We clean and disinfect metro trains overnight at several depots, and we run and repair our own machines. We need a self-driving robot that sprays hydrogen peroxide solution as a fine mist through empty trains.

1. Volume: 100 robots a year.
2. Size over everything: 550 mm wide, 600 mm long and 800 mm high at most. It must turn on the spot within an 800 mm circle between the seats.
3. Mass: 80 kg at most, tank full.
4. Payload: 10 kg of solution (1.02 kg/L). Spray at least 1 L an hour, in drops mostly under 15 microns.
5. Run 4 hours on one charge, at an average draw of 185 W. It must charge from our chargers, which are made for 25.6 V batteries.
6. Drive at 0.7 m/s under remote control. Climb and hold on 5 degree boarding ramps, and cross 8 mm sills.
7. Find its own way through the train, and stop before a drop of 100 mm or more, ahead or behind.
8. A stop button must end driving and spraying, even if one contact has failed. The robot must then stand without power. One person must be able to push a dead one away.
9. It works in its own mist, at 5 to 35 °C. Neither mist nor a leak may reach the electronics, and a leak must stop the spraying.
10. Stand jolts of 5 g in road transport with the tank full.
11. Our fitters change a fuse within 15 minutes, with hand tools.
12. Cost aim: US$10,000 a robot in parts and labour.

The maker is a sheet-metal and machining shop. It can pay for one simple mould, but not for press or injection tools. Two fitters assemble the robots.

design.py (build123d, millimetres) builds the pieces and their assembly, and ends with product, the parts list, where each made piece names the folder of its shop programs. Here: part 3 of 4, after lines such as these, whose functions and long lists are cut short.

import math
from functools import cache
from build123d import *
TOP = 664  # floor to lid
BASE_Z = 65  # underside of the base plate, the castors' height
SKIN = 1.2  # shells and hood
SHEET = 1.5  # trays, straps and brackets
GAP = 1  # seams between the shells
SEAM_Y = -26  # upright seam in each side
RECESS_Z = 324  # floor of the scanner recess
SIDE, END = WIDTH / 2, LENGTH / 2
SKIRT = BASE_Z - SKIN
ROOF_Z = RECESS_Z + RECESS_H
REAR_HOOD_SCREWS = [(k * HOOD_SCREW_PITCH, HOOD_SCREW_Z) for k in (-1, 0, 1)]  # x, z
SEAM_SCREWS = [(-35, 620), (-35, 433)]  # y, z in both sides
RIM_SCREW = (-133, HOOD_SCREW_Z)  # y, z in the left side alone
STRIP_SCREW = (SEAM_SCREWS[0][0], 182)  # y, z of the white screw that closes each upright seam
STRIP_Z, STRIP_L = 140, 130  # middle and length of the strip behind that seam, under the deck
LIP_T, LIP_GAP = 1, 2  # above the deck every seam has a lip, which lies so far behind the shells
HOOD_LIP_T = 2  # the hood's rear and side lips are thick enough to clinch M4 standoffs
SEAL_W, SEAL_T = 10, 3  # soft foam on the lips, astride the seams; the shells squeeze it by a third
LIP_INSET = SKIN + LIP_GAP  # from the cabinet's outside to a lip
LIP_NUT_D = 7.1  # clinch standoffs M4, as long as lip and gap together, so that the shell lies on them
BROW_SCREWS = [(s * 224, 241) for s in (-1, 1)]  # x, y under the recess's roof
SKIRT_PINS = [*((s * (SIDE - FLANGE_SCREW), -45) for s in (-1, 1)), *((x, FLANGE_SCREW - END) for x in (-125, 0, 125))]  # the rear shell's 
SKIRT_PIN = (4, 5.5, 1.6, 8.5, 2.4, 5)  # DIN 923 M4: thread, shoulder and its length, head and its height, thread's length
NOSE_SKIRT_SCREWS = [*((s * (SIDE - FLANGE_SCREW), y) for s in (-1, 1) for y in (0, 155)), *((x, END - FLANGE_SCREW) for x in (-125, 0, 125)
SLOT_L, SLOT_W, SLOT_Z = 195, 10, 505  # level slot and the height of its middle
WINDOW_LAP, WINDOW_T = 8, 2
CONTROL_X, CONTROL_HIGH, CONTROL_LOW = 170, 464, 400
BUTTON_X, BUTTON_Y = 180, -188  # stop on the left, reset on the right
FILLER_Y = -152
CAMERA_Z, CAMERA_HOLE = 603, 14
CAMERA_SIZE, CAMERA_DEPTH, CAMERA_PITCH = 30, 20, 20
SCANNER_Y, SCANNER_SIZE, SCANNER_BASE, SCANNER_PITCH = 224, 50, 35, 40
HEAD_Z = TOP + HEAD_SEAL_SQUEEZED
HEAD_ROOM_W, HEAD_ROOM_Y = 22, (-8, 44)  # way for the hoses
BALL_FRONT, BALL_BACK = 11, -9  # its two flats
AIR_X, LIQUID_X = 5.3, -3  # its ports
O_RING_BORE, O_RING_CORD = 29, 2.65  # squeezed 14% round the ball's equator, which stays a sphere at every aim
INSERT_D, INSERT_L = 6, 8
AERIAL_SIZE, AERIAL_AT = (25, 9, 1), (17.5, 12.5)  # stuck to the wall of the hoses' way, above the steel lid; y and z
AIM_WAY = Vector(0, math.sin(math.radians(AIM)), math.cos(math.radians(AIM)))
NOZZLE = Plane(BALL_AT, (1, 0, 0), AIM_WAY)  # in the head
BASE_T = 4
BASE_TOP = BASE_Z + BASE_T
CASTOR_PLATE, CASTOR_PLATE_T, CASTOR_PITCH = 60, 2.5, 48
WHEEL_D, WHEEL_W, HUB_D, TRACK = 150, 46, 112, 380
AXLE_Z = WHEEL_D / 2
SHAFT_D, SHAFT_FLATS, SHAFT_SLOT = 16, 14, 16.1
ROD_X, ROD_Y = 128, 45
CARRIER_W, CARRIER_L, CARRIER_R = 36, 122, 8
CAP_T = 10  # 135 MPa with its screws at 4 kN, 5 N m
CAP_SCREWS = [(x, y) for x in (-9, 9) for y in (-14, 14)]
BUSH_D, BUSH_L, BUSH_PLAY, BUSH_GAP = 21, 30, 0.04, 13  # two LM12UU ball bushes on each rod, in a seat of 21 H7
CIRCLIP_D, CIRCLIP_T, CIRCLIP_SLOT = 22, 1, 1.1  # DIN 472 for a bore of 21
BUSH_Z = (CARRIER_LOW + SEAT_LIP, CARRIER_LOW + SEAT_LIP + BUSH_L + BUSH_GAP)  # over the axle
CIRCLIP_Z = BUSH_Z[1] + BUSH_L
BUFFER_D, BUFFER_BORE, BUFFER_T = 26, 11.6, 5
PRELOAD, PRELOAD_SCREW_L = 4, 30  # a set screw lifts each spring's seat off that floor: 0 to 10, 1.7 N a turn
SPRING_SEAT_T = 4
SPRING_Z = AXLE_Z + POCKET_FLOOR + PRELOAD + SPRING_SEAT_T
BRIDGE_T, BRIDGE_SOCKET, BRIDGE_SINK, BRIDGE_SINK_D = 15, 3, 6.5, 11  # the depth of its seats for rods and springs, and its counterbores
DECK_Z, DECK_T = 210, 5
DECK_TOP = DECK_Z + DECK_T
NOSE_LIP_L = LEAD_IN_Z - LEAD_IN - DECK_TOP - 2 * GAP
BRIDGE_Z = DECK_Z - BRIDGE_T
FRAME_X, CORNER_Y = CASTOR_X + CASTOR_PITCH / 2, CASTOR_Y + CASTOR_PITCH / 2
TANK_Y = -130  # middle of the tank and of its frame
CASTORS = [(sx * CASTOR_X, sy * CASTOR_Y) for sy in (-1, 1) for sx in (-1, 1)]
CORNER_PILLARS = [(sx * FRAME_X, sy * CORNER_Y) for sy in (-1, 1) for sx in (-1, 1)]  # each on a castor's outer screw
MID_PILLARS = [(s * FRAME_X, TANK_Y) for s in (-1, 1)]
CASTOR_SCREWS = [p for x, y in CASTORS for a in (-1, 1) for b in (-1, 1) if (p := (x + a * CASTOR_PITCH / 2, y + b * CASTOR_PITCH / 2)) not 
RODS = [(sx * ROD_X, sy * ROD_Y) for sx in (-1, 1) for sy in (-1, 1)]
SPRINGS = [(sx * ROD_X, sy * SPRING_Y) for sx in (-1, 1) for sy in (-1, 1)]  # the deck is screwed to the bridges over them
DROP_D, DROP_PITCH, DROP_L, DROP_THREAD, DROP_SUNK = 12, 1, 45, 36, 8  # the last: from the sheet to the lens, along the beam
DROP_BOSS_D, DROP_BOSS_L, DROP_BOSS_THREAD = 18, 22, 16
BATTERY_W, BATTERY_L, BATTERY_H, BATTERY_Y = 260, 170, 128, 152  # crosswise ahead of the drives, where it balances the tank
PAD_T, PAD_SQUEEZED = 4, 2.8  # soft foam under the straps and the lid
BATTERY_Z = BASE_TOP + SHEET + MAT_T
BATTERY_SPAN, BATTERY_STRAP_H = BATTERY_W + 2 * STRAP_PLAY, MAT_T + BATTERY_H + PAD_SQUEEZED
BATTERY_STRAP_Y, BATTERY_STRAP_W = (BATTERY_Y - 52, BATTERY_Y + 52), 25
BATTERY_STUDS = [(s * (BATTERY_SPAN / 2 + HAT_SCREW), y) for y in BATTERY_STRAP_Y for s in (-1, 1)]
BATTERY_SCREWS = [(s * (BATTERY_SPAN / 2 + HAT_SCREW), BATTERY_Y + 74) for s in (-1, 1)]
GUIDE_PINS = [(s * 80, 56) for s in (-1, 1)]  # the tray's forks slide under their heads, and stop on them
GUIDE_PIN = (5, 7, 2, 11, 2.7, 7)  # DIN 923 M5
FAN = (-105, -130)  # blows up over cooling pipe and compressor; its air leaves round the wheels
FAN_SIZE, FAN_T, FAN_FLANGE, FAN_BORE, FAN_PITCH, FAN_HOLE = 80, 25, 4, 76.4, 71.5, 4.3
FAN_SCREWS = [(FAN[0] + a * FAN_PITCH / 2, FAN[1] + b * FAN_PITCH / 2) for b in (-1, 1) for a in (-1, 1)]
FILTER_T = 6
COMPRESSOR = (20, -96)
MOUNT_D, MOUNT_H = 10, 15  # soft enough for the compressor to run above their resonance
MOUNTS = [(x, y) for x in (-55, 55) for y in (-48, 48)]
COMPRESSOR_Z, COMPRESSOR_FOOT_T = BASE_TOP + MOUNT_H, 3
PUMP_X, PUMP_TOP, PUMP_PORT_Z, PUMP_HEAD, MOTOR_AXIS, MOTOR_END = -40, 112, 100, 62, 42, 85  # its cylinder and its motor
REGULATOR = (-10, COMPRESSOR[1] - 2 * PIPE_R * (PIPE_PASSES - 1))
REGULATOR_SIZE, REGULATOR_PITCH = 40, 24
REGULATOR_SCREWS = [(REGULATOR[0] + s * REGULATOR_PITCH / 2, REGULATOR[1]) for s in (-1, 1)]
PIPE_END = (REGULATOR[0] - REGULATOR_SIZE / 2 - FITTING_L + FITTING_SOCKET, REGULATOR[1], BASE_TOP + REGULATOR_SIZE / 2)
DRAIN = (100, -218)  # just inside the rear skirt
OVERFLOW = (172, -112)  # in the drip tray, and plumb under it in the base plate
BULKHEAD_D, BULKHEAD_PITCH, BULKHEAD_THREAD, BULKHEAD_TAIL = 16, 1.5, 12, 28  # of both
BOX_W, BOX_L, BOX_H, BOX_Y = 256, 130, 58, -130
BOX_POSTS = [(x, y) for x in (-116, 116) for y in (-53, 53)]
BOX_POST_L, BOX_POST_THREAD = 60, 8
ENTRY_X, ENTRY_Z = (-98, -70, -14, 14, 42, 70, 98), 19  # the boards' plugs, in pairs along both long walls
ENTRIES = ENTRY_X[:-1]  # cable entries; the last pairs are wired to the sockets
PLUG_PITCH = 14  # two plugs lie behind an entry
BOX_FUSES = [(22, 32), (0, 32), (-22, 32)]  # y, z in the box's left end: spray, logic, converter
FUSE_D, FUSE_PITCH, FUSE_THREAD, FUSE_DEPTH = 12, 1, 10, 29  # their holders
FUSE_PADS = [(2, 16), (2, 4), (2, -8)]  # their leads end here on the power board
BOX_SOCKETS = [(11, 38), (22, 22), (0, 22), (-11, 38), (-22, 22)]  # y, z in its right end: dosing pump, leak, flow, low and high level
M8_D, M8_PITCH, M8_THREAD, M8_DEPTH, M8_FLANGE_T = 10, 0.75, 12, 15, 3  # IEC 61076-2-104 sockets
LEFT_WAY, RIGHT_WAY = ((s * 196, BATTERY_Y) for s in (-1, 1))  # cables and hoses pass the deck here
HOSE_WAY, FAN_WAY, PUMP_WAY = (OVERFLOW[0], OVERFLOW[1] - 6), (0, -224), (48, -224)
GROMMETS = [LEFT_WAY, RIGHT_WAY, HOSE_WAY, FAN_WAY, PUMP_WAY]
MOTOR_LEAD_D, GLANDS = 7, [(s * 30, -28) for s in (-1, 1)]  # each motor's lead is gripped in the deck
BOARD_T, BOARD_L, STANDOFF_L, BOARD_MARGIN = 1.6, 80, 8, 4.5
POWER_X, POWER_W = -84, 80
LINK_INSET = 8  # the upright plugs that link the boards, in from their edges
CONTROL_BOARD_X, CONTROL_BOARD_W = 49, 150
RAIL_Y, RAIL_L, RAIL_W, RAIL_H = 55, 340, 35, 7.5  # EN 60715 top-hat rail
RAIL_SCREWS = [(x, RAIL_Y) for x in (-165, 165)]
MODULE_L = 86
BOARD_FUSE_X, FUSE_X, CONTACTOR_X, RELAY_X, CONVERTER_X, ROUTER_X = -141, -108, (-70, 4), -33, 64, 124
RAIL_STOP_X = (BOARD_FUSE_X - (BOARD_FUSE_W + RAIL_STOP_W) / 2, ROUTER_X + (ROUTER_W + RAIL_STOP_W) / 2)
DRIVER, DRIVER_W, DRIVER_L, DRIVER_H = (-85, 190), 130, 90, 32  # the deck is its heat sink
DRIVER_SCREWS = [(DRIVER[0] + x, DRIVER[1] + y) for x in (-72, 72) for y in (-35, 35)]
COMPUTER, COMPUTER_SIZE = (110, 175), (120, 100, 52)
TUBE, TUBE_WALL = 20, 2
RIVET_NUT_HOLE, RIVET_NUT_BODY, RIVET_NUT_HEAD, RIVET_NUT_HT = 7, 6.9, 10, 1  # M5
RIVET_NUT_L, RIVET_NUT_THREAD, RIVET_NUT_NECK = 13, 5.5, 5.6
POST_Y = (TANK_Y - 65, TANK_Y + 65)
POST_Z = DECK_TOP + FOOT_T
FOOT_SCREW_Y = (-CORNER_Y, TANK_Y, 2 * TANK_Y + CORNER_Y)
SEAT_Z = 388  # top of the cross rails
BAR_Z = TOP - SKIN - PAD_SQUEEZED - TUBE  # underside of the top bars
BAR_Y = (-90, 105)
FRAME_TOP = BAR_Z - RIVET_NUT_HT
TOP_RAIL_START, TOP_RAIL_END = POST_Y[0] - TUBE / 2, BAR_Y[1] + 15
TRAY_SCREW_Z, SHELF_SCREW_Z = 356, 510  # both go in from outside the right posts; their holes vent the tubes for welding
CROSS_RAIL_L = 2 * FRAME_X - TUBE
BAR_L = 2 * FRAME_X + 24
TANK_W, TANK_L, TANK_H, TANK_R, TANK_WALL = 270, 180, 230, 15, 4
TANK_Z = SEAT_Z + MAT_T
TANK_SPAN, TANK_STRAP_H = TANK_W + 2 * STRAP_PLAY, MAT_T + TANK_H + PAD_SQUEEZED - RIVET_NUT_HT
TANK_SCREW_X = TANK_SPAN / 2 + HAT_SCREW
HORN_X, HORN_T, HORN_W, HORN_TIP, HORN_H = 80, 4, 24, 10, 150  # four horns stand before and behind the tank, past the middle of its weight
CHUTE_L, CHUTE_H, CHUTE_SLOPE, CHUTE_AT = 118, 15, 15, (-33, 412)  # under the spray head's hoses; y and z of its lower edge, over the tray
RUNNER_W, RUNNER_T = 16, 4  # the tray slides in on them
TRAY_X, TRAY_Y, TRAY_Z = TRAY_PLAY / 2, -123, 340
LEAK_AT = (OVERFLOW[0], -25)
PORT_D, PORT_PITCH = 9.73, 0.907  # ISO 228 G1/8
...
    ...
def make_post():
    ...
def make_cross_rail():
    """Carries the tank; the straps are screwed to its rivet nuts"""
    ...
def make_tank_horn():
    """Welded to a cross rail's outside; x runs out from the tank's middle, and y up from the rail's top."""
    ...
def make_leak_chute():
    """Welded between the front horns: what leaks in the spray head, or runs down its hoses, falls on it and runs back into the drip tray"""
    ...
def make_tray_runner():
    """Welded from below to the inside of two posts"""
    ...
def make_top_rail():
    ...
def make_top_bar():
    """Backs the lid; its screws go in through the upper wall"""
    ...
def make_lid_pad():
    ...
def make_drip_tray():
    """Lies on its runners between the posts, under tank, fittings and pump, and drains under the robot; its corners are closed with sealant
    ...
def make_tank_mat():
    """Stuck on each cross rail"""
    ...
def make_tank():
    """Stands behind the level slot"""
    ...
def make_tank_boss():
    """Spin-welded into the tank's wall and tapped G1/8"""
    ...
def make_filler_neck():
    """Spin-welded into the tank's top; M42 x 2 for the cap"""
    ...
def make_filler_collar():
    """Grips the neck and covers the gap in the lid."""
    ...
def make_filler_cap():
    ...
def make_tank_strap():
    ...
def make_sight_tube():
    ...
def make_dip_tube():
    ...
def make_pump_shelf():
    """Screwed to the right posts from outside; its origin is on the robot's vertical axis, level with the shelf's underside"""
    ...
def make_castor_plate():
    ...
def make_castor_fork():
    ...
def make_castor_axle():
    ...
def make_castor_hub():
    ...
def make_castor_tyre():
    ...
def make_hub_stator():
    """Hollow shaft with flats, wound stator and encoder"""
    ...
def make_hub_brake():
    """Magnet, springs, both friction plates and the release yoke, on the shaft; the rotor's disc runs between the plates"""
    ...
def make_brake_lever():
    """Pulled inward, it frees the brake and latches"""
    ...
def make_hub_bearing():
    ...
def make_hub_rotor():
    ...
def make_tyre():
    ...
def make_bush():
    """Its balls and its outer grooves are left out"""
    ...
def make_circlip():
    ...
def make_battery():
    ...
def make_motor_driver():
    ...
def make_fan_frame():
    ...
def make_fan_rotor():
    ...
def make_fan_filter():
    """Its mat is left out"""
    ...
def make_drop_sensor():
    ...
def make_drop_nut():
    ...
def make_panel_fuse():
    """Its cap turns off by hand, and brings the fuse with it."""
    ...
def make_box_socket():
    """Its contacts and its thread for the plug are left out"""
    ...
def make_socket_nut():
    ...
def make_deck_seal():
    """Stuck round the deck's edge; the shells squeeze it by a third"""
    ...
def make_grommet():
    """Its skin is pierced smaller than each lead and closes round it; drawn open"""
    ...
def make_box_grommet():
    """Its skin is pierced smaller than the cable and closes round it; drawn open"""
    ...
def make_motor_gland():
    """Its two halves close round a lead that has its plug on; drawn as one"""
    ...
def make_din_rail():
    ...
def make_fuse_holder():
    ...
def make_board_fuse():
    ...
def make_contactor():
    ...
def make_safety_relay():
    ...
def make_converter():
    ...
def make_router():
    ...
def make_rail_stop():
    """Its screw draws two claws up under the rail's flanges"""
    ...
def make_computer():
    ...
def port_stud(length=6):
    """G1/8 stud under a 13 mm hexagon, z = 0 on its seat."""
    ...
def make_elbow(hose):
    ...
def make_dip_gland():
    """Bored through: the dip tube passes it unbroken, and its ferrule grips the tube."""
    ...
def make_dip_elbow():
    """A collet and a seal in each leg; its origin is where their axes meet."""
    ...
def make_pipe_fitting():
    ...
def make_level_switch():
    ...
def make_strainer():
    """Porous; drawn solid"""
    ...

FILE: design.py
def make_drain_coupling():
    """Shut until the elbow of the service hose, an accessory with a tap at its far end, is clicked into it from below; its valve is left out"""
    thread = BULKHEAD_D / 2
    with BuildPart() as coupling:
        add(turned((3, -BULKHEAD_TAIL), (6, -BULKHEAD_TAIL), (6, -BULKHEAD_THREAD), (thread, -BULKHEAD_THREAD), (thread, 0), (12, 0), (12, 5), (11, 6), (5.5, 6), (5, 5), (5, -8), (3, -10)))
        with Locations((0, 13, 4)):  # thumb latch, toward the skirt
            Box(12, 4, 4)
    return coupling.part


def make_overflow_fitting():
    thread, tail = BULKHEAD_D / 2, OVERFLOW_HOSE_D / 2 - HOSE_WALL
    return turned((tail - 1, -BULKHEAD_TAIL), (tail, -BULKHEAD_TAIL), (tail, -BULKHEAD_THREAD), (thread, -BULKHEAD_THREAD), (thread, 0), (12, 0), (12, 1.5), (tail - 1, 1.5))


def make_leak_sensor():
    return turned((0, 0), (10, 0), (10, 8), (8, 10), (0, 10))


def make_bulkhead_nut():
    return hexagon(20, 5, BULKHEAD_D)


def make_compressor():
    """Rocking-piston compressor; its origin is under its foot plate"""
    with BuildPart() as compressor:
        add(pad(130, 112, COMPRESSOR_FOOT_T))
        with Locations(MOUNTS):
            Hole(CLEAR[4] / 2)
        with Locations(at(MOTOR_END, 0, MOTOR_AXIS, LEFT)):
            Cylinder(32, 95, align=LOW)  # motor
        with Locations((PUMP_X, 0, COMPRESSOR_FOOT_T)):
            Box(64, 72, 72, align=LOW)  # crankcase
            Cylinder(22, PUMP_TOP - 20, align=LOW)
        with Locations([(PUMP_X, 0, z) for z in (79, 84)]):
            Cylinder(31, 2.5)  # fins
        with Locations((PUMP_X, 0, PUMP_TOP)):
            Box(PUMP_HEAD, PUMP_HEAD, 24, align=HIGH)
        with Locations(*PUMP_PORTS):
            Cylinder(PORT_D / 2, 9, align=HIGH, mode=Mode.SUBTRACT)
    return compressor.part


def make_intake_filter():
    with BuildPart() as intake:
        add(port_stud())
        add(turned((0, 5), (16, 5), (18, 7), (18, 36), (16, 38), (5, 38), (5, 30), (0, 30)))
    return intake.part


def make_relief_valve():
    with BuildPart() as relief:
        add(port_stud())
        add(turned((0, 5), (6, 5), (6, 24), (2, 26), (2, 32), (0, 32)))
    return relief.part


def make_mount_plate():
    return turned((0, -10), (1.5, -10), (2, -9.5), (2, 0), (MOUNT_D / 2 - 0.3, 0), (MOUNT_D / 2 - 0.3, 1.5), (0, 1.5))


def make_mount_rubber():
    return turned((0, 1.5), (MOUNT_D / 2, 1.5), (MOUNT_D / 2, MOUNT_H - 1.5), (0, MOUNT_H - 1.5))


def make_regulator():
    """Its origin is under its body, and its ports run along x; what condenses leaves with the spray"""
    half = REGULATOR_SIZE / 2
    with BuildPart() as regulator:
        Box(REGULATOR_SIZE, REGULATOR_SIZE, REGULATOR_SIZE, align=LOW)
        with Locations((0, 0, REGULATOR_SIZE)):  # locking knob
            add(turned((0, 0), (14, 0), (14, 14), (15, 14), (15, 38), (0, 38)))
        with Locations(at(0, -half, half, AFT)):  # gauge with the pressure sensor
            Box(28, 28, 10, align=LOW)
        with Locations(at(half, 0, half, RIGHT)):  # push-in collar
            Cylinder(6, 6, align=LOW)
        with Locations(REGULATOR_INLET):
            Cylinder(PORT_D / 2, 9, align=HIGH, mode=Mode.SUBTRACT)
        with GridLocations(REGULATOR_PITCH, 0, 2, 1):
            Cylinder(2, 8, align=LOW, mode=Mode.SUBTRACT)
    return regulator.part


def make_dosing_pump():
    """Its head stands on z = 0 and its gear motor hangs below; at rest its rollers pinch the tube shut"""
    with BuildPart() as pump:
        with BuildSketch():
            SlotOverall(DOSER_PITCH + 9, 9, rotation=90)
        extrude(amount=6)
        Cylinder(DOSER_D / 2, DOSER_H, align=LOW)
        Cylinder(DOSER_MOTOR_D / 2, DOSER_MOTOR_L, align=HIGH)
        with Locations((0, 0, DOSER_H)), GridLocations(SPOUT_PITCH, 0, 2, 1):
            Cylinder(4.5, SPOUT_H, align=LOW)
        with GridLocations(0, DOSER_PITCH, 1, 2):
            Cylinder(1.5, 6, align=LOW, mode=Mode.SUBTRACT)
    return pump.part

def make_flow_sensor():
    with BuildPart() as meter:
        Box(*METER_SIZE, align=LOW)
        with Locations((0, 0, METER_SIZE[2])), GridLocations(0, SPOUT_PITCH, 1, 2):
            Cylinder(4.5, SPOUT_H, align=LOW)
        with GridLocations(0, METER_PITCH, 1, 2):
            Cylinder(1.5, 6, align=LOW, mode=Mode.SUBTRACT)
    return meter.part


def make_coupler(bore):
    """A bulkhead coupler, with a socket of that bore in each end."""
    with BuildPart() as coupler:
        add(hexagon(COUPLER_D + 2, 4))
        Cylinder(COUPLER_D / 2, 2 * COUPLER_L)
        with Locations(at(0, 0, COUPLER_L), at(0, 0, -COUPLER_L, DOWN)):
            Cylinder(bore / 2, 12, align=HIGH, mode=Mode.SUBTRACT)
    return coupler.part


def make_coupler_nut():
    return hexagon(14, 2, COUPLER_D)


def make_barb(hose):
    bore, collar, neck = hose - 2 * HOSE_WALL, UNIONS[hose][0] / 2, BARB_HEX + BARB_THREAD
    with BuildPart() as barb:
        with BuildSketch():
            RegularPolygon(3.5, 6, major_radius=False, rotation=30)
        extrude(amount=BARB_HEX)
        add(turned((0, -4), (2.5, -4), (2.5, 1), (collar, BARB_HEX), (collar, neck), (0.5 * bore, neck), (0.5 * bore, 9), (0.6 * bore, 9), (0.45 * bore, BARB_L), (0, BARB_L)))
        Hole(0.3 * bore)
    return barb.part


def make_union_nut(hose):
    """Its cone presses the hose onto the barb; drawn without its knurl"""
    (thread_d, outside), start = UNIONS[hose], BARB_HEX + 0.3
    return turned((thread_d / 2, start), (outside / 2, start), (outside / 2, BARB_L - 1), (outside / 2 - 0.5, BARB_L), (hose / 2, BARB_L), (hose / 2, 10), (thread_d / 2, 8))


def make_liquid_jet():
    return turned((1, 1), (2.5, 1), (2.5, 5), (3.5, 5), (3.5, 7.5), (0.6, 11), (0.6, 13), (0.25, 13), (0.25, 8), (1, 7))


def make_air_cap():
    return turned((5.5, 7.5), (7, 7.5), (7, BALL_FRONT), (8, BALL_FRONT), (8, 12), (6.5, 13), (0.75, 13), (0.75, 12), (5.5, 9.5))


def make_insert():
    """Drawn without its knurl"""
    return turned((2, -INSERT_L), (INSERT_D / 2, -INSERT_L), (INSERT_D / 2, 0), (2, 0))


def make_o_ring():
    with BuildPart() as ring:
        Torus((O_RING_BORE + O_RING_CORD) / 2, O_RING_CORD / 2)
    return ring.part


# ================================================================ bought: fasteners
@cache
def make_cap_screw(d, length):
    across, key = CAP_HEADS[d]
    with BuildPart() as screw:
        add(turned((0, -length), (d / 2 - 0.5, -length), (d / 2, 0.5 - length), (d / 2, 0), (across / 2, 0), (across / 2, d - 0.4), (across / 2 - 0.4, d), (0, d)))
        with BuildSketch(Plane.XY.offset(d)):
            RegularPolygon(key / 2, 6, major_radius=False)
        extrude(amount=-0.55 * d, mode=Mode.SUBTRACT)
    return screw.part


@cache
def make_button_screw(d, length):
    across, high, key = BUTTON_HEADS[d]
    with BuildPart() as screw:
        add(turned((0, -length), (d / 2 - 0.4, -length), (d / 2, 0.4 - length), (d / 2, 0), (across / 2, 0), (across / 2, 0.2 * high), (0.4 * across, 0.65 * high), (0.65 * key, high), (0, high)))
        with BuildSketch(Plane.XY.offset(high)):
            RegularPolygon(key / 2, 6, major_radius=False)
        extrude(amount=-0.6 * high, mode=Mode.SUBTRACT)
    return screw.part


@cache
def make_lock_nut(d):
    flats, hexagon, high = LOCK_NUTS[d]
    with BuildPart() as nut:
        with BuildSketch():
            RegularPolygon(flats / 2, 6, major_radius=False)
        extrude(amount=hexagon)
        Cylinder(0.46 * flats, high, align=LOW)
        Hole(d / 2)
    return nut.part


@cache
def make_clinch_nut(d):
    body, shank = CLINCH_NUTS[d]
    return turned((d / 2, -0.9), (shank / 2, -0.9), (shank / 2, 0), (body / 2, 0), (body / 2, 2), (d / 2, 2))


def make_rivet_nut():
    """Drawn without its knurl, and before its neck is folded"""
    body, head, neck, end = RIVET_NUT_BODY / 2, RIVET_NUT_HEAD / 2, RIVET_NUT_NECK / 2, RIVET_NUT_HT - RIVET_NUT_L
    return turned((2.5, end), (body - 0.4, end), (body, end + 0.4), (body, 0), (head, 0), (head, RIVET_NUT_HT), (neck, RIVET_NUT_HT), (neck, end + RIVET_NUT_THREAD), (2.5, end + RIVET_NUT_THREAD))


def make_standoff():
    return washer(STANDOFF_D, 3, STANDOFF_L)


def make_box_post():
    with BuildPart() as post:
        with BuildSketch():
            RegularPolygon(3.5, 6, major_radius=False)
        extrude(amount=BOX_POST_L)
        Cylinder(2, BOX_POST_THREAD, align=HIGH)
        with Locations((0, 0, BOX_POST_L)):
            Cylinder(2, BOX_POST_THREAD, align=HIGH, mode=Mode.SUBTRACT)
    return post.part


def make_clinch_stud(d, length):
    return turned((0, 0), (d / 2, 0), (d / 2, length - 0.45), (d / 2 - 0.45, length), (0, length))


def make_shoulder_pin(d, shoulder, length, head, high, screwed):
    with BuildPart() as pin:
        add(turned((0, -screwed), (d / 2 - 0.5, -screwed), (d / 2, 0.5 - screwed), (d / 2, 0), (shoulder / 2, 0), (shoulder / 2, length), (head / 2, length), (head / 2, length + high), (0, length + high)))
        with Locations((0, 0, length + high)):
            Box(head, 1.2, high / 2, align=HIGH, mode=Mode.SUBTRACT)
    return pin.part


def make_set_screw(length):
    with BuildPart() as screw:
        add(turned((0, -length), (2.4, -length), (3, 0.6 - length), (3, 0), (0, 0)))
        with BuildSketch():
            RegularPolygon(1.5, 6, major_radius=False)
        extrude(amount=-3.5, mode=Mode.SUBTRACT)
    return screw.part


def make_thumb_screw():
    """Drawn without its knurl"""
    return turned((0, -8), (1.6, -8), (2, -7.6), (2, 0), (4, 0), (4, 6), (7.6, 6), (8, 6.4), (8, 9.1), (7.6, 9.5), (0, 9.5))


def make_lip_nut():
    return washer(LIP_NUT_D, 4, HOOD_LIP_T + LIP_GAP)


# ================================================================ cables and hoses
def lead(d, finish, *corners, start="frame"):
    """A cable of diameter d that runs straight from corner to corner and bends at each with a radius of 3.2 d; its first point is on the body start."""
    points = [Vector(p) for p in corners]
    ways = [(b - a).normalized() for a, b in zip(points, points[1:])]
    through = [(points[0], ways[0])]
    for corner, before, after in zip(points[1:], ways, ways[1:]):
        reach = 3.2 * d * math.tan(math.radians(before.get_angle(after)) / 2)
        through += [(corner - before * reach, before), (corner + after * reach, after)]
    through.append((points[-1], ways[-1]))
    return {"d": d, "finish": finish, "through": [[start if k == 0 else "frame", [round(v, 2) for v in p], [round(v, 4) for v in way]] for k, (p, way) in enumerate(through)]}


def harness():
    red, black, grey, blue, yellow, air, liquid = "red rubber", "black rubber", "grey rubber", "blue rubber", "yellow rubber", "blue plastic", "white plastic"
    entry_z, port_z, plug_z, board_z = DECK_TOP + ENTRY_Z, DECK_TOP + PORT_Z, BATTERY_Z + BATTERY_PLUG_Z, DECK_TOP + STANDOFF_L + BOARD_T
    low, mid, top = (DECK_TOP + z for z in MODULE_PORT_Z)
    rail_aft, rail_fore, first, second = RAIL_Y - MODULE_L / 2, RAIL_Y + MODULE_L / 2, *CONTACTOR_X
    minus, minus_tap, left_motor, right_motor, signals, plus = DRIVER_PLUG_X
    panel_y, lane, shelf_z = CONTROL_DEPTH - END, SIDE - 9, SHELF_Z + SHEET  # the lanes rise between posts and shell
    scanner_y, scanner_z, computer_x = SCANNER_Y - SCANNER_SIZE / 2, RECESS_Z - SCANNER_BASE / 2, COMPUTER[0] - COMPUTER_SIZE[0] / 2 - PLUG_L
    level = [(TANK_W / 2 + BOSS_T + LEVEL_SWITCH_L, TANK_Y + LEVEL_Y, TANK_Z + z) for z in LEVEL_Z]
    link = [(x + s * (width / 2 - LINK_INSET), BOX_Y, 245) for x, s, width in ((POWER_X, 1, POWER_W), (CONTROL_BOARD_X, -1, CONTROL_BOARD_W))]
    drop = [[tuple((p * Pos(0, 0, DROP_SUNK + DROP_L + run)).position) for run in (0, 14)] for p in DROP_BOSSES]
    stop, reset = ((s * BUTTON_X, BUTTON_Y, TOP - depth - M12_L + M12_GRIP - M12_PLUG_L) for s, depth in ((-1, STOP_DEPTH), (1, CONTROL_DEPTH)))
    over, under = ([(x, y, shelf_z + s * COUPLER_L) for x, y in COUPLERS] for s in (1, -1))
    suction, delivery = ((DOSER[0] + s * SPOUT_PITCH / 2, DOSER[1], shelf_z + DOSER_H + SPOUT_H) for s in (-1, 1))
    meter_in, meter_out = ((METER[0], METER[1] + s * SPOUT_PITCH / 2, shelf_z + METER_SIZE[2] + SPOUT_H) for s in (-1, 1))
    dip_z, sump_z, camera_y, regulator_z = TANK_Z + DIP_ELBOW_Z, TANK_Z - BOSS_T - ELBOW_H, END - SKIN - 13, PIPE_END[2]
    air_barb, liquid_barb = (NOZZLE.from_local_coords((x, 0, BALL_BACK - BARB_L)) + (0, 0, HEAD_Z) for x in (AIR_X, LIQUID_X))
    (left_x, way_y), right_x, (hose_x, hose_y) = LEFT_WAY, RIGHT_WAY[0], HOSE_WAY

    def box(entry, side, y, z=entry_z):
        """From y, at the height z, in through an entry of the box to the plug on that side of it."""
        x, plug_y = ENTRY_X[entry] + side * PLUG_PITCH / 4, BOX_Y + math.copysign(BOARD_L / 2 - 3, y - BOX_Y)
        return [(x, y, z)] * (z != entry_z) + [(x, y, entry_z), (x, plug_y, entry_z)]

    def socket(k, z, x=BOX_W / 2 + 18):
        """Down from the height z, and into a socket in the box's right end."""
        y, height = BOX_Y + BOX_SOCKETS[k][0], DECK_TOP + BOX_SOCKETS[k][1]
        return [(x, y, z), (x, y, height), (BOX_W / 2 + M8_FLANGE_T, y, height)]

    def inner(k, entry, side, wall):
        """Inside the box, from that socket over to its plug on the control board."""
        x, (y, z), plug_y = ENTRY_X[entry] + side * PLUG_PITCH / 4, BOX_SOCKETS[k], BOX_Y + wall * (BOARD_L / 2 - 3)
        return lead(2, grey, (BOX_W / 2 - M8_DEPTH, BOX_Y + y, DECK_TOP + z), (x, BOX_Y + y, DECK_TOP + z), (x, BOX_Y + y, 268), (x, plug_y, 268), (x, plug_y, entry_z))

    def module(x, tier, y, z=None):
        """From y, or down from the height z there, into the nearer end of a rail module."""
        return [(x, y, z)] * bool(z) + [(x, y, tier), (x, rail_aft if y < RAIL_Y else rail_fore, tier)]

    def driver(x, z):
        return [(x, DRIVER_PLUG_Y, z), (x, DRIVER_PLUG_Y, DECK_TOP + DRIVER_H + PLUG_L)]

    def computer(port, z):
        y = COMPUTER[1] + (port - 2) * PORT_PITCH_Y
        return [(computer_x - 18, y, z), (computer_x - 18, y, port_z), (computer_x, y, port_z)]

    def loop(d, finish, x, to_x, tier, y):
        return lead(d, finish, *module(x, tier, y)[::-1], *module(to_x, tier, y))

    def plumb(point, z):
        return (*point[:2], z)

    return [
        # drive current, 10 mm2: battery, main fuse, both contactors, motor driver and back
        lead(7, red, (-BATTERY_W / 2 - PLUG_L, way_y - BATTERY_PLUG_Y, plug_z), (left_x, way_y - BATTERY_PLUG_Y, plug_z), (left_x, way_y - BATTERY_PLUG_Y, mid), (left_x, -14, mid), *module(FUSE_X, mid, -14)),
        loop(7, red, FUSE_X, first + 12, mid, 122),
        loop(7, red, first + 12, second - 12, mid, -11),
        lead(7, red, *module(second - 12, mid, 121, 290)[::-1], *driver(plus, 290)),
        lead(7, black, (-BATTERY_W / 2 - PLUG_L, DRIVER_PLUG_Y, plug_z), (left_x, DRIVER_PLUG_Y, plug_z), (left_x, DRIVER_PLUG_Y, 282), *driver(minus, 282)),
        # board fuse and its minus link, 2.5 mm2; then two cores of 1.5 mm2 each to the power board, the main switch and the contactors' second poles
        loop(4, red, FUSE_X + 4, BOARD_FUSE_X + 9, low, 112),
        lead(4, black, *driver(minus_tap, 273)[::-1], *module(BOARD_FUSE_X - 9, mid, 126, 273)),
        lead(7, black, *module(BOARD_FUSE_X, low, -2)[::-1], *box(0, -1, -45)),
        lead(7, red, (-CONTROL_X, SWITCH_DEPTH - END, CONTROL_HIGH), (-CONTROL_X, -95, CONTROL_HIGH), (-CONTROL_X, -95, 560), (-215, -168, 560), (-215, -168, 296), (-165, -168, 296), *box(0, 0, -226, 296)),
        lead(7, black, *module(first - 12, low, -2)[::-1], *box(0, 1, -45)),
        loop(7, black, first - 12, second + 12, low, 122),
        # power board to its three fuses (two cores of 1 mm2 each), safety relay, converter and control board
        *(lead(4, red, (POWER_X + x, BOX_Y + y, board_z), (POWER_X + x, BOX_Y + y, DECK_TOP + z), (FUSE_DEPTH - BOX_W / 2, BOX_Y + fuse_y, DECK_TOP + z)) for (x, y), (fuse_y, z) in zip(FUSE_PADS, BOX_FUSES)),
        lead(4, black, *module(RELAY_X - 8, low, -4)[::-1], *box(1, -1, -38)),
        lead(5, black, *module(CONVERTER_X - 20, low, -6)[::-1], (CONVERTER_X - 50, -6, 223), (-24, -5, 223), (-46, -10, 223), *box(1, 1, -46)),
        lead(5, red, link[0], plumb(link[0], 268), plumb(link[1], 268), link[1]),
        # charging inlet to the battery, two cores; its pilot and the buzzer to the control board
        lead(6, black, (CONTROL_X, panel_y, CONTROL_LOW), (CONTROL_X, -209, CONTROL_LOW), (150, -212, 590), (224, -214, 590), (224, -214, 300), (lane, -212, 245), (lane, 70, 245), (right_x, way_y, 245), (right_x, way_y, plug_z), (BATTERY_W / 2 + PLUG_L, way_y, plug_z)),
        lead(3, grey, (CONTROL_X + 6, panel_y, CONTROL_LOW), (CONTROL_X + 6, -218, CONTROL_LOW), (195, -218, 440), (195, -218, 575), (216, -224, 575), (216, -224, 305), *box(5, 1, -214, 305)),
        lead(3, black, (CONTROL_X, panel_y, CONTROL_HIGH), (CONTROL_X, -218, CONTROL_HIGH), (180, -230, 605), (210, -232, 605), (210, -232, 312), *box(5, -1, -220, 312)),
        # stop circuit: stop button (four cores) and reset button, each in a hanging loop; each contactor's coil and mirror contact (four cores); the relay's contacts for monitor and brakes (three cores)
        lead(5, yellow, stop, plumb(stop, 550), (-150, -170, 520), (-150, -170, 420), (-150, -125, 420), (-150, -125, 590), (-lane, -120, 590), (-lane, -120, 290), *module(RELAY_X - 8, top, -5, 290)),
        lead(4, yellow, reset, plumb(reset, 580), (144, -192, 555), (144, -192, 425), (170, -192, 425), (170, -192, 555), (196, -192, 555), (196, -192, 440), (194, -178, 405), (lane, -178, 405), (lane, -178, 328),
             *module(RELAY_X, top, -3, 328)),
        loop(4, yellow, RELAY_X - 8, first, top, 112),
        loop(4, yellow, RELAY_X + 8, second, top, 112),
        lead(3, yellow, *module(RELAY_X + 8, top, 0)[::-1], *box(3, 1, -48, top)),
        # motor driver: RS485 and the brakes' release; to each hub motor its phases, brake, release contact, Hall sensors and encoder
        lead(4, grey, *box(2, 0, -48, 289)[::-1], *driver(signals - 4, 289)),
        lead(3, red, *box(3, -1, -48, 296)[::-1], *driver(signals + 4, 296)),
        *(lead(MOTOR_LEAD_D, black, (s * (ROD_X - CARRIER_W / 2 - 2), 0, AXLE_Z), (s * 80, 0, AXLE_Z), (s * 70, 40, 125), (*gland, 165), (*gland, 303), *driver(plug, 303), start=body)
          for s, gland, plug, body in zip((-1, 1), GLANDS, (left_motor, right_motor), ("left carrier", "right carrier"))),
        # 12 V to computer, router and scanner, two cores each
        lead(5, black, *module(CONVERTER_X - 10, mid, 115, 278)[::-1], *computer(0, 278)),
        loop(4, black, CONVERTER_X + 24, ROUTER_X - 6, low, 112),
        lead(4, black, (14, scanner_y, scanner_z), (14, 184, scanner_z), (215, 184, scanner_z), (215, 184, 276), *module(CONVERTER_X + 12, mid, 113, 276)),
        # data: control board, router, scanner and camera to the computer; service socket and aerial to the router
        lead(4, grey, *box(5, -1, -48, 296)[::-1], *computer(1, 296)),
        lead(5, blue, *module(ROUTER_X, mid, 115, 288)[::-1], *computer(2, 288)),
        lead(4, blue, (-12, scanner_y, scanner_z), (-12, 184, scanner_z), (-215, 184, scanner_z), (-215, 211, 272), *computer(4, 272)),
        lead(4, black, (0, camera_y, CAMERA_Z - CAMERA_SIZE / 2), (0, camera_y, 480), (150, 60, 480), (190, -30, 610), plumb(over[2], 610), over[2]),
        lead(4, black, under[2], plumb(under[2], 314), (180, -130, 314), (180, 100, 314), (140, 193, 284), *computer(3, 284)),
        lead(5, blue, (-CONTROL_X, SOCKET_DEPTH - END, CONTROL_LOW), (-CONTROL_X, -110, CONTROL_LOW), (-212, -90, 500), (-212, -140, 500), (-212, -140, 320), *module(ROUTER_X - 10, top, -6, 320)),
        lead(2, black, (1 - HEAD_ROOM_W / 2, AERIAL_AT[0], HEAD_Z + AERIAL_AT[1] - AERIAL_SIZE[1] / 2), (1 - HEAD_ROOM_W / 2, AERIAL_AT[0], 645), (-30, 60, 490), (10, 60, 490), (130, 50, 590), (180, -35, 598), plumb(over[1], 598), over[1]),
        lead(2, black, under[1], plumb(under[1], 320), (194, -138, 306), *module(ROUTER_X + 10, top, -2, 306)),
        # control board to fan and compressor, and by way of its socket to the dosing pump
        *(lead(2, colour, (FAN[0] + FAN_SIZE / 2, FAN[1] + s, BASE_TOP + 18), (-57 + s, FAN[1] + s, BASE_TOP + 18), (-57 + s, -185, 150), (s - 8, FAN_WAY[1], 170), (s - 8, FAN_WAY[1], entry_z), *box(2, s / 3.5, -206))
          for s, colour in ((1.5, red), (-1.5, black))),
        lead(6, black, (COMPRESSOR[0] + MOTOR_END, COMPRESSOR[1], COMPRESSOR_Z + MOTOR_AXIS), (130, COMPRESSOR[1], COMPRESSOR_Z + MOTOR_AXIS), (130, -170, 160), *box(4, 1, PUMP_WAY[1], 160)),
        lead(3, black, (*DOSER, shelf_z - DOSER_MOTOR_L), (*DOSER, 420), (222, -158, 420), (222, -158, 300), (155, -140, 300), *socket(0, 300)),
        # sensors to the control board: drop and air pressure; level, flow and leak by way of the box's sockets
        lead(3, grey, *drop[0], plumb(drop[0][1], 150), (-120, -235, 160), (-40, -243, 160), (6, FAN_WAY[1] - 6, 180), (6, FAN_WAY[1] - 6, entry_z), *box(3, -1, -208)),
        lead(3, grey, *drop[1], plumb(drop[1][1], 140), (140, -225, 180), (70, -236, 180), *box(4, -1, PUMP_WAY[1] - 6, 180)),
        *(lead(3, grey, *tail, (s * 215, 110, 400), (s * 110, 110, 400), (s * 110, 70, 400), (s * 215, 70, 400), (s * 215, -8, 400), (s * 215, -8, z), *box(4, s, -48, z))
          for tail, s, z in zip(drop[2:], (-1, 1), (310, 303))),
        lead(3, grey, (REGULATOR[0] + 8, REGULATOR[1] - REGULATOR_SIZE / 2 - 5, regulator_z + 14), (REGULATOR[0] + 8, REGULATOR[1] - REGULATOR_SIZE / 2 - 5, 125), (20, -232, 150), (10, FAN_WAY[1] + 2, 190), (10, FAN_WAY[1] + 2, entry_z), *box(3, 1, -206)),
        *(lead(3, grey, start, (175, *start[1:]), (lane, y, start[2]), (lane, y, z), (lane, -165, z), (185, -165, z), *socket(k, z)) for start, y, z, k in zip(level, (-112, -104), (291, 285), (3, 4))),
        lead(3, grey, (METER[0], METER[1] + METER_SIZE[1] / 2, shelf_z + 10), (METER[0], -66, shelf_z + 10), (METER[0], -66, 420), (215, -42, 400), (215, -42, 284), (156, -80, 284), *socket(2, 284, 156)),
        lead(3, grey, (*LEAK_AT, TRAY_Z + SHEET + 10), (*LEAK_AT, 378), (212, LEAK_AT[1], 378), (212, LEAK_AT[1], 270), (146, -70, 270), *socket(1, 270)),
        inner(0, 6, -1, 1), inner(1, 6, 1, 1), inner(2, 5, 1, 1), inner(3, 6, -1, -1), inner(4, 6, 1, -1),
        # air, behind the cooling pipe: regulator, coupler, nozzle; polyamide 6 x 4, good to 100 C
        lead(HOSE_D, air, (REGULATOR[0] + REGULATOR_SIZE / 2 + 6, REGULATOR[1], regulator_z), (50, REGULATOR[1], regulator_z), (150, -150, 110), (hose_x + 10, hose_y + 3, 140), (hose_x + 10, hose_y + 3, 250), plumb(under[0], 300), under[0]),
        lead(HOSE_D, air, air_barb, air_barb - AIM_WAY * 62, (10, 30, 475), (55, 30, 475), (140, 20, 575), (162, -88, 575), plumb(over[0], 575), over[0], start="nozzle"),
        # solution: dip tube, dosing pump, flow sensor, nozzle; PTFE 4 x 2. Like the air hose and the aerial's lead, it hangs lowest over the chute
        lead(LIQUID_HOSE_D, liquid, (DIP_AT[0] + DIP_ELBOW_REACH, TANK_Y, dip_z), (140, TANK_Y, dip_z), plumb(suction, dip_z - 10), suction),
        lead(LIQUID_HOSE_D, liquid, delivery, plumb(delivery, 545), plumb(meter_in, 545), meter_in),
        lead(LIQUID_HOSE_D, liquid, liquid_barb, liquid_barb - AIM_WAY * 62, (-30, -8, 460), (40, -8, 460), (70, -8, 552), (150, -24, 556), (METER[0], -50, 560), plumb(meter_out, 560), meter_out, start="nozzle"),
        # sump to the drain coupling, and drip tray to the outlet under the base; polyethylene, with no joint between tray and deck
        lead(DRAIN_HOSE_D, liquid, (SUMP_AT[0] + ELBOW_REACH, TANK_Y, sump_z), (222, TANK_Y, sump_z), (222, TANK_Y - 6, 305), (hose_x, hose_y - 9, 250), (hose_x, hose_y - 9, 185), (*DRAIN, 140), (*DRAIN, BASE_Z + BULKHEAD_TAIL)),
        lead(OVERFLOW_HOSE_D, liquid, (*OVERFLOW, TRAY_Z + SHEET - BULKHEAD_TAIL), (*OVERFLOW, BASE_Z + BULKHEAD_TAIL)),
    ]


def copies(piece, *numbers):
    """Names of copies: copies("Post", 4) gives Post-1 to Post-4, copies("Post", 3, 4) gives Post-3 and Post-4."""
    first, last = numbers if len(numbers) == 2 else (1, *numbers)
    return [f"{piece}-{k}" for k in range(first, last + 1)]


def put(names, way=UP, travel=60):
    return {"put": [names] if isinstance(names, str) else names, "from": list(way), "travel": travel}


def thread(male, d, pitch, start, end):
    return {"male": male, "d": d, "pitch": pitch, "from": list(start), "to": list(end)}


def tapped(d, pitch, places, depth):
    """Threads of a bought part, each going in under a place's z."""
    return [thread(False, d, pitch, p.position, (p * Pos(0, 0, -depth)).position) for p in places]


def made(folder, material, finish, **more):
    return {"folder": folder, "material": material, "finish": finish, **more}


def bought(name, material, finish, grams, *threads, **more):
    return {"bought": name, "material": material, "finish": finish, "grams": grams, **({"threads": list(threads)} if threads else {}), **more}


def fastener(name):
    return {"bought": name, "material": "stainless steel 304", "finish": "stainless steel"}


if __name__ == "__main__":
    sides = ((-1, LEFT), (1, RIGHT))
    inside, scanner_top = END - SKIN, RECESS_Z - SKIN
    wheels = [at(s * TRACK / 2, 0, AXLE_Z, out) for s, out in sides]
    brakes = [at(s * TRACK / 2, 0, AXLE_Z, out, (0, s, 0)) for s, out in sides]
    castors = [at(x, y, BASE_Z) for x, y in CASTORS]
    tank = at(0, TANK_Y, TANK_Z)
    ports = [tank * port * Pos(0, 0, BOSS_T) for port in TANK_PORTS]
    head = at(0, 0, HEAD_Z)
    nozzle = head * Location(NOZZLE)
    scanner, camera = at(0, SCANNER_Y, scanner_top, DOWN), at(0, inside, CAMERA_Z, AFT)
    mounts = [at(x, y, BASE_TOP) for x, y in about(COMPRESSOR, MOUNTS)]
    pump, regulator = at(*COMPRESSOR, COMPRESSOR_Z), at(*REGULATOR, BASE_TOP)
    couplers = [at(x, y, SHELF_Z + SHEET) for x, y in COUPLERS]
    strip_screws = [at(s * SIDE, *STRIP_SCREW, out) for s, out in sides]
    rivet_nuts = [  # for the top bars, the tank's straps and the pump's shelf
        *(at(s * FRAME_X, y, FRAME_TOP) for y in BAR_Y for s in (-1, 1)),
        *(at(s * TANK_SCREW_X, y, SEAT_Z) for y in POST_Y for s in (-1, 1)),
        *(at(FRAME_X + TUBE / 2, y, SHELF_SCREW_Z, RIGHT) for y in POST_Y),
    ]
    tray_screws = [at(CROSS_RAIL_L / 2, y, TRAY_SCREW_Z, RIGHT) for y in POST_Y]
    box_fuses, box_sockets = ([at(s * BOX_W / 2, BOX_Y + y, DECK_TOP + z, out) for y, z in places] for (s, out), places in zip(sides, (BOX_FUSES, BOX_SOCKETS)))
    stop, reset = at(-BUTTON_X, BUTTON_Y, TOP), at(BUTTON_X, BUTTON_Y, TOP)
    switch, socket, buzzer, inlet = (at(s * CONTROL_X, -END, z, AFT) for s in (-1, 1) for z in (CONTROL_HIGH, CONTROL_LOW))
    hood_screws = [*(at(x, -END, z, AFT) for x, z in REAR_HOOD_SCREWS), *(at(-SIDE, y, z, LEFT) for y, z in (*SEAM_SCREWS, RIM_SCREW)), *(at(SIDE, y, z, RIGHT) for y, z in SEAM_SCREWS)]
    flip = Rot(180, 0, 0)
    battery_straps, tank_straps = [at(0, y, BASE_TOP + SHEET) for y in BATTERY_STRAP_Y], [at(0, y, SEAT_Z + RIVET_NUT_HT) for y in POST_Y]

    assembly = Compound(children=[
        Location() * make_rear_shell(),  # Rear shell-1
        Location() * make_nose_panel(),  # Nose panel-1
        Location() * make_recess_channel(),  # Recess channel-1
        Location() * make_hood_top(),  # Hood top-1
        Location() * make_hood_band(),  # Hood band-1
        at(0, WINDOW_T - inside, SLOT_Z, AFT) * make_level_window(),  # Level window-1
        *[at(x, SEAM_Y, STRIP_Z, RIGHT) for x in (SKIN - SIDE, SIDE - 2 * SKIN)] * make_seam_strip(),  # Seam strip
        *[p * Pos(0, 0, -2 * SKIN) * flip for p in strip_screws] * make_clinch_nut(4),  # Strip nut
        *strip_screws * make_button_screw(4, 6),  # Strip screw
        *[Location((s * (SIDE - SKIN), 0, DECK_TOP + GAP + NOSE_LIP_L / 2), (0, 90 + 90 * s, 0)) for s in (-1, 1)] * make_nose_lip(),  # Nose lip
        *[at(s * (SIDE - LIP_INSET + SEAL_T / 2), SEAM_Y, DECK_TOP) for s in (-1, 1)] * make_nose_seal(),  # Nose seal
        Location() * make_hood_rear_lip(),  # Hood rear lip-1
        at(SKIN - SIDE, 0, 0) * make_hood_left_lip(),  # Hood left lip-1
        at(SIDE - SKIN, 0, 0) * make_hood_right_lip(),  # Hood right lip-1
        Location() * make_hood_front_lip(),  # Hood front lip-1
        Location() * make_hood_seal(),  # Hood seal-1
        stop * Pos(0, 0, -SKIN - SHEET) * make_button_plate(),  # Button plate-1
        *[p * Pos(0, 0, -LIP_INSET - HOOD_LIP_T) for p in hood_screws] * make_lip_nut(),  # Hood nut
        *hood_screws * make_button_screw(4, 6),  # Hood screw
        *[at(x, y, ROOF_Z + SKIN + SHEET) for x, y in BROW_SCREWS] * make_clinch_nut(5),  # Brow nut
        *[at(x, y, ROOF_Z, DOWN) for x, y in BROW_SCREWS] * make_cap_screw(5, 8),  # Brow screw
        *[at(x, y, SKIRT, DOWN) for x, y in NOSE_SKIRT_SCREWS] * make_button_screw(4, 6),  # Skirt screw
        *[at(x, y, BASE_Z, DOWN) for x, y in SKIRT_PINS] * make_shoulder_pin(*SKIRT_PIN),  # Skirt pin

        at(0, 0, BASE_Z) * make_base_plate(),  # Base plate-1
        *castors * make_castor_plate(),  # Castor plate
        *castors * make_castor_fork(),  # Castor fork
        *[p * CASTOR_AXLE for p in castors] * make_castor_axle(),  # Castor axle
        *[p * CASTOR_AXLE for p in castors] * make_castor_hub(),  # Castor hub
        *[p * CASTOR_AXLE for p in castors] * make_castor_tyre(),  # Castor tyre
        *[at(x, y, BASE_Z - CASTOR_PLATE_T, DOWN) for x, y in CASTOR_SCREWS] * make_button_screw(6, 16),  # Castor screw
        *[at(x, y, BASE_TOP) for x, y in CASTOR_SCREWS] * make_lock_nut(6),  # Castor nut
        *[at(x, y, BASE_TOP) for x, y in CORNER_PILLARS + MID_PILLARS] * make_pillar(),  # Pillar
        *[*(at(x, y, BASE_Z - CASTOR_PLATE_T, DOWN) for x, y in CORNER_PILLARS), *(at(x, y, BASE_Z, DOWN) for x, y in MID_PILLARS)] * make_button_screw(6, 16),  # Pillar screw
        *DROP_BOSSES[:2] * make_drop_boss(),  # Base boss
        *DROP_BOSSES[2:] * make_drop_boss(),  # Roof boss

        *[p * Pos(0, 0, DROP_SUNK) for p in DROP_BOSSES] * make_drop_sensor(),  # Drop sensor
        *[p * Pos(0, 0, DROP_BOSS_L) for p in DROP_BOSSES] * make_drop_nut(),  # Drop nut

        *wheels * make_hub_stator(),  # Hub motor stator
        *brakes * make_hub_brake(),  # Hub motor brake
        *[p * end for p, end in zip(brakes, YOKE_ENDS[::-1])] * make_brake_lever(),  # Brake lever
        *[p * Pos(0, 0, z) for p in wheels for z in HUB_BEARINGS] * make_hub_bearing(),  # Hub motor bearing
        *wheels * make_hub_rotor(),  # Hub motor rotor
        *wheels * make_tyre(),  # Tyre
        *[at(s * ROD_X, 0, AXLE_Z) for s in (-1, 1)] * make_wheel_carrier(),  # Wheel carrier
        *[at(s * ROD_X, 0, AXLE_Z - SHAFT_FLATS / 2, DOWN) for s in (-1, 1)] * make_shaft_cap(),  # Shaft cap
        *[at(s * ROD_X + x, y, AXLE_Z - SHAFT_FLATS / 2 - CAP_T, DOWN) for s in (-1, 1) for x, y in CAP_SCREWS] * make_cap_screw(6, 20),  # Cap screw
        *[at(x, y, AXLE_Z + z) for z in BUSH_Z for x, y in RODS] * make_bush(),  # Bush
        *[at(x, y, AXLE_Z + BUSH_Z[0] + BUSH_L) for x, y in RODS] * make_bush_spacer(),  # Bush spacer
        *[at(x, y, AXLE_Z + CIRCLIP_Z + CIRCLIP_SLOT - CIRCLIP_T) for x, y in RODS] * make_circlip(),  # Circlip
        *[at(x, y, BASE_TOP) for x, y in RODS] * make_guide_rod(),  # Guide rod
        *[at(x, y, BASE_Z, DOWN) for x, y in RODS] * make_cap_screw(6, 20),  # Rod screw
        *[at(x, y, z) for z in (BASE_TOP, BRIDGE_Z - BUFFER_T) for x, y in RODS] * make_buffer_ring(),  # Buffer ring
        *[at(x, y, SPRING_Z - SPRING_SEAT_T - PRELOAD_SCREW_L, DOWN) for x, y in SPRINGS] * make_set_screw(PRELOAD_SCREW_L),  # Preload screw
        *[at(x, y, SPRING_Z - SPRING_SEAT_T) for x, y in SPRINGS] * make_spring_seat(),  # Spring seat
        *[at(x, y, SPRING_Z) for x, y in SPRINGS] * make_wheel_spring(),  # Wheel spring
        *[at(s * ROD_X, 0, BRIDGE_Z) for s in (-1, 1)] * make_rod_bridge(),  # Rod bridge
        *[at(x, y, DECK_Z - BRIDGE_SINK) for x, y in RODS] * make_cap_screw(6, 25),  # Bridge screw

        at(0, BATTERY_Y, BASE_TOP) * make_battery_tray(),  # Battery tray-1
        at(0, BATTERY_Y, BASE_TOP + SHEET) * make_battery_mat(),  # Battery mat-1
        at(0, BATTERY_Y, BATTERY_Z) * make_battery(),  # Battery-1
        *battery_straps * make_battery_strap(),  # Battery strap
        *[p * Pos(0, 0, h - PAD_T) for straps, h in ((battery_straps, BATTERY_STRAP_H), (tank_straps, TANK_STRAP_H)) for p in straps] * make_strap_pad(),  # Strap pad
        *[at(x, y, BASE_TOP) for x, y in BATTERY_STUDS] * make_clinch_stud(5, 12),  # Battery stud
        *[at(x, y, BASE_TOP + 2 * SHEET) for x, y in BATTERY_STUDS] * make_lock_nut(5),  # Battery nut
        *[at(x, y, BASE_TOP) for x, y in GUIDE_PINS] * make_shoulder_pin(*GUIDE_PIN),  # Guide pin
        *[at(x, y, BASE_TOP + SHEET) for x, y in BATTERY_SCREWS] * make_button_screw(5, 8),  # Battery screw
        at(*FAN, BASE_TOP) * make_fan_frame(),  # Fan frame-1
        at(*FAN, BASE_TOP) * make_fan_rotor(),  # Fan rotor-1
        at(*FAN, BASE_Z, DOWN) * make_fan_filter(),  # Fan filter-1
        *[at(x, y, BASE_Z - FILTER_T, DOWN) for x, y in FAN_SCREWS] * make_cap_screw(4, 45),  # Fan screw
        *[at(x, y, BASE_TOP + FAN_T) for x, y in FAN_SCREWS] * make_lock_nut(4),  # Fan nut
        *[*mounts, *(p * Pos(0, 0, MOUNT_H) * flip for p in mounts)] * make_mount_plate(),  # Mount plate
        *mounts * make_mount_rubber(),  # Mount rubber
        *[*(p * Pos(0, 0, -BASE_T) * flip for p in mounts), *(p * Pos(0, 0, MOUNT_H + COMPRESSOR_FOOT_T) for p in mounts)] * make_lock_nut(4),  # Mount nut
        pump * make_compressor(),  # Compressor-1
        pump * PUMP_PORTS[0] * make_intake_filter(),  # Intake filter-1
        pump * PUMP_PORTS[2] * make_relief_valve(),  # Relief valve-1
        *[pump * PUMP_PORTS[1], regulator * REGULATOR_INLET] * make_pipe_fitting(),  # Pipe fitting
        Location() * make_cooling_pipe(),  # Cooling pipe-1
        regulator * make_regulator(),  # Regulator-1
        *[at(x, y, BASE_Z, DOWN) for x, y in REGULATOR_SCREWS] * make_button_screw(4, 10),  # Regulator screw
        at(*DRAIN, BASE_Z, DOWN) * make_drain_coupling(),  # Drain coupling-1
        *[at(*OVERFLOW, BASE_Z, DOWN), at(*OVERFLOW, TRAY_Z + SHEET)] * make_overflow_fitting(),  # Overflow fitting
        *[at(*DRAIN, BASE_TOP), at(*OVERFLOW, BASE_TOP), at(*OVERFLOW, TRAY_Z, DOWN)] * make_bulkhead_nut(),  # Bulkhead nut

        at(0, 0, DECK_Z) * make_deck(),  # Deck-1
        at(0, 0, DECK_Z) * make_deck_seal(),  # Deck seal-1
        *[at(x, y, DECK_TOP) for x, y in SPRINGS + CORNER_PILLARS[2:]] * make_button_screw(6, 16),  # Deck screw
        *[at(x, y, DECK_Z) for x, y in GROMMETS] * make_grommet(),  # Grommet
        *[at(x, y, DECK_TOP) for x, y in GLANDS] * make_motor_gland(),  # Motor gland
        at(*DRIVER, DECK_TOP) * make_motor_driver(),  # Motor driver-1
        *[at(x, y, DECK_TOP + 3) for x, y in DRIVER_SCREWS] * make_button_screw(4, 8),  # Driver screw
        at(0, RAIL_Y, DECK_TOP) * make_din_rail(),  # DIN rail-1
        *[at(x, y, DECK_TOP + 1) for x, y in RAIL_SCREWS] * make_button_screw(4, 8),  # Rail screw
        at(FUSE_X, RAIL_Y, DECK_TOP) * make_fuse_holder(),  # Main fuse-1
        at(BOARD_FUSE_X, RAIL_Y, DECK_TOP) * make_board_fuse(),  # Board fuse-1
        *[at(x, RAIL_Y, DECK_TOP) for x in CONTACTOR_X] * make_contactor(),  # Contactor
        at(RELAY_X, RAIL_Y, DECK_TOP) * make_safety_relay(),  # Safety relay-1
        at(CONVERTER_X, RAIL_Y, DECK_TOP) * make_converter(),  # Converter-1
        at(*COMPUTER, DECK_TOP) * make_computer(),  # Computer-1
        at(ROUTER_X, RAIL_Y, DECK_TOP) * make_router(),  # Router-1
        *[at(x, RAIL_Y, DECK_TOP) for x in RAIL_STOP_X] * make_rail_stop(),  # Rail stop
        *[at(x, y, DECK_TOP + 2) for x, y in CASE_SCREWS] * make_button_screw(4, 8),  # Case screw
        at(0, BOX_Y, DECK_TOP) * make_electronics_box(),  # Electronics box-1
        *[at(x, BOX_Y + s * BOX_L / 2, DECK_TOP + ENTRY_Z, way) for s, way in ((-1, AFT), (1, FORE)) for x in ENTRIES] * make_box_grommet(),  # Box grommet
        box_fuses[0] * make_panel_fuse(),  # Spray fuse-1
        box_fuses[1] * make_panel_fuse(),  # Logic fuse-1
        box_fuses[2] * make_panel_fuse(),  # Converter fuse-1
        *[p * Pos(0, 0, -SHEET) * flip for p in box_fuses] * make_coupler_nut(),  # Fuse nut
        box_sockets[0] * make_box_socket(),  # Pump socket-1
        *box_sockets[1:] * make_box_socket(),  # Sensor socket
        *[p * Pos(0, 0, -SHEET) * flip for p in box_sockets] * make_socket_nut(),  # Socket nut
        *[at(x, BOX_Y + y, DECK_TOP) for x, y in BOARD_POSTS] * make_standoff(),  # Standoff
        at(POWER_X, BOX_Y, DECK_TOP + STANDOFF_L) * make_power_board(),  # Power board-1
        at(CONTROL_BOARD_X, BOX_Y, DECK_TOP + STANDOFF_L) * make_control_board(),  # Control board-1
        *[at(x, BOX_Y + y, DECK_TOP + STANDOFF_L + BOARD_T) for x, y in BOARD_POSTS] * make_button_screw(3, 6),  # Board screw
        *[at(x, BOX_Y + y, DECK_TOP + SHEET) for x, y in BOX_POSTS] * make_box_post(),  # Box post
        at(0, BOX_Y, DECK_TOP + SHEET + BOX_POST_L, DOWN) * make_box_seal(),  # Box seal-1
        at(0, BOX_Y, DECK_TOP + 2 * SHEET + BOX_POST_L, DOWN) * make_box_lid(),  # Box lid-1
        *[at(x, BOX_Y + y, DECK_TOP + 2 * SHEET + BOX_POST_L) for x, y in BOX_POSTS] * make_thumb_screw(),  # Box screw

        *[at(s * FRAME_X, TANK_Y, DECK_TOP) for s in (-1, 1)] * make_frame_foot(),  # Frame foot
        *[at(s * FRAME_X, y, POST_Z, way, UP) for s, way in ((-1, RIGHT), (1, LEFT)) for y in POST_Y] * make_post(),  # Post
        *[at(-CROSS_RAIL_L / 2, y, SEAT_Z - TUBE / 2) for y in POST_Y] * make_cross_rail(),  # Cross rail
        *[at(x - s * HORN_T / 2, TANK_Y, SEAT_Z, out, (0, s, 0)) for s, out in sides for x in (-HORN_X, HORN_X)] * make_tank_horn(),  # Tank horn
        Location((0, *CHUTE_AT), (CHUTE_SLOPE, 0, 0)) * make_leak_chute(),  # Leak chute-1
        *[at(s * (CROSS_RAIL_L - RUNNER_W) / 2, TANK_Y, TRAY_Z - RUNNER_T) for s in (-1, 1)] * make_tray_runner(),  # Tray runner
        *[at(s * FRAME_X, TOP_RAIL_START, FRAME_TOP - TUBE / 2, UP, FORE) for s in (-1, 1)] * make_top_rail(),  # Top rail
        *[at(s * FRAME_X, y, POST_Z) for y in FOOT_SCREW_Y for s in (-1, 1)] * make_cap_screw(6, 20),  # Foot screw
        *[at(x, y, DECK_Z, DOWN) for x, y in TOE_SCREWS] * make_lock_nut(6),  # Toe nut
        *rivet_nuts * make_rivet_nut(),  # Rivet nut
        *[at(-BAR_L / 2, y, BAR_Z + TUBE / 2) for y in BAR_Y] * make_top_bar(),  # Top bar
        *[at(s * FRAME_X, y, BAR_Z + TUBE_WALL) for y in BAR_Y for s in (-1, 1)] * make_cap_screw(5, 16),  # Bar screw
        *[at(0, y, TOP - SKIN - PAD_T) for y in BAR_Y] * make_lid_pad(),  # Lid pad

        at(TRAY_X, TRAY_Y, TRAY_Z) * make_drip_tray(),  # Drip tray-1
        *[p * Pos(0, 0, -SHEET) * flip for p in tray_screws] * make_clinch_nut(5),  # Tray nut
        *[p * Pos(0, 0, TUBE_WALL) for p in tray_screws] * make_cap_screw(5, 8),  # Tray screw
        at(*LEAK_AT, TRAY_Z + SHEET) * make_leak_sensor(),  # Leak sensor-1
        *[at(0, y, SEAT_Z) for y in POST_Y] * make_tank_mat(),  # Tank mat
        tank * make_tank(),  # Tank-1
        *[tank * port for port in TANK_PORTS] * make_tank_boss(),  # Tank boss
        at(0, FILLER_Y, TANK_Z + TANK_H) * make_filler_neck(),  # Filler neck-1
        at(0, FILLER_Y, TOP) * make_filler_collar(),  # Filler collar-1
        at(0, FILLER_Y, FILLER_CAP_Z) * make_filler_cap(),  # Filler cap-1
        *ports[:2] * make_elbow(HOSE_D),  # Elbow
        ports[5] * make_elbow(DRAIN_HOSE_D),  # Sump elbow-1
        ports[0] * at(ELBOW_REACH - ELBOW_SOCKET, 0, ELBOW_H, RIGHT) * make_sight_tube(),  # Sight tube-1
        *ports[2:4] * make_level_switch(),  # Level switch
        ports[4] * make_dip_gland(),  # Dip gland-1
        tank * at(*DIP_AT, DIP_FOOT) * make_dip_tube(),  # Dip tube-1
        tank * at(*DIP_AT, DIP_FOOT) * make_strainer(),  # Strainer-1
        tank * at(*DIP_AT, DIP_ELBOW_Z) * make_dip_elbow(),  # Dip elbow-1
        *tank_straps * make_tank_strap(),  # Tank strap
        *[p * Pos(0, 0, RIVET_NUT_HT + SHEET) for p in rivet_nuts[4:8]] * make_cap_screw(5, 16),  # Tank screw

        at(0, 0, SHELF_Z) * make_pump_shelf(),  # Pump shelf-1
        *[p * Pos(0, 0, RIVET_NUT_HT + SHEET) for p in rivet_nuts[8:]] * make_cap_screw(5, 16),  # Shelf screw
        at(*DOSER, SHELF_Z + SHEET) * make_dosing_pump(),  # Dosing pump-1
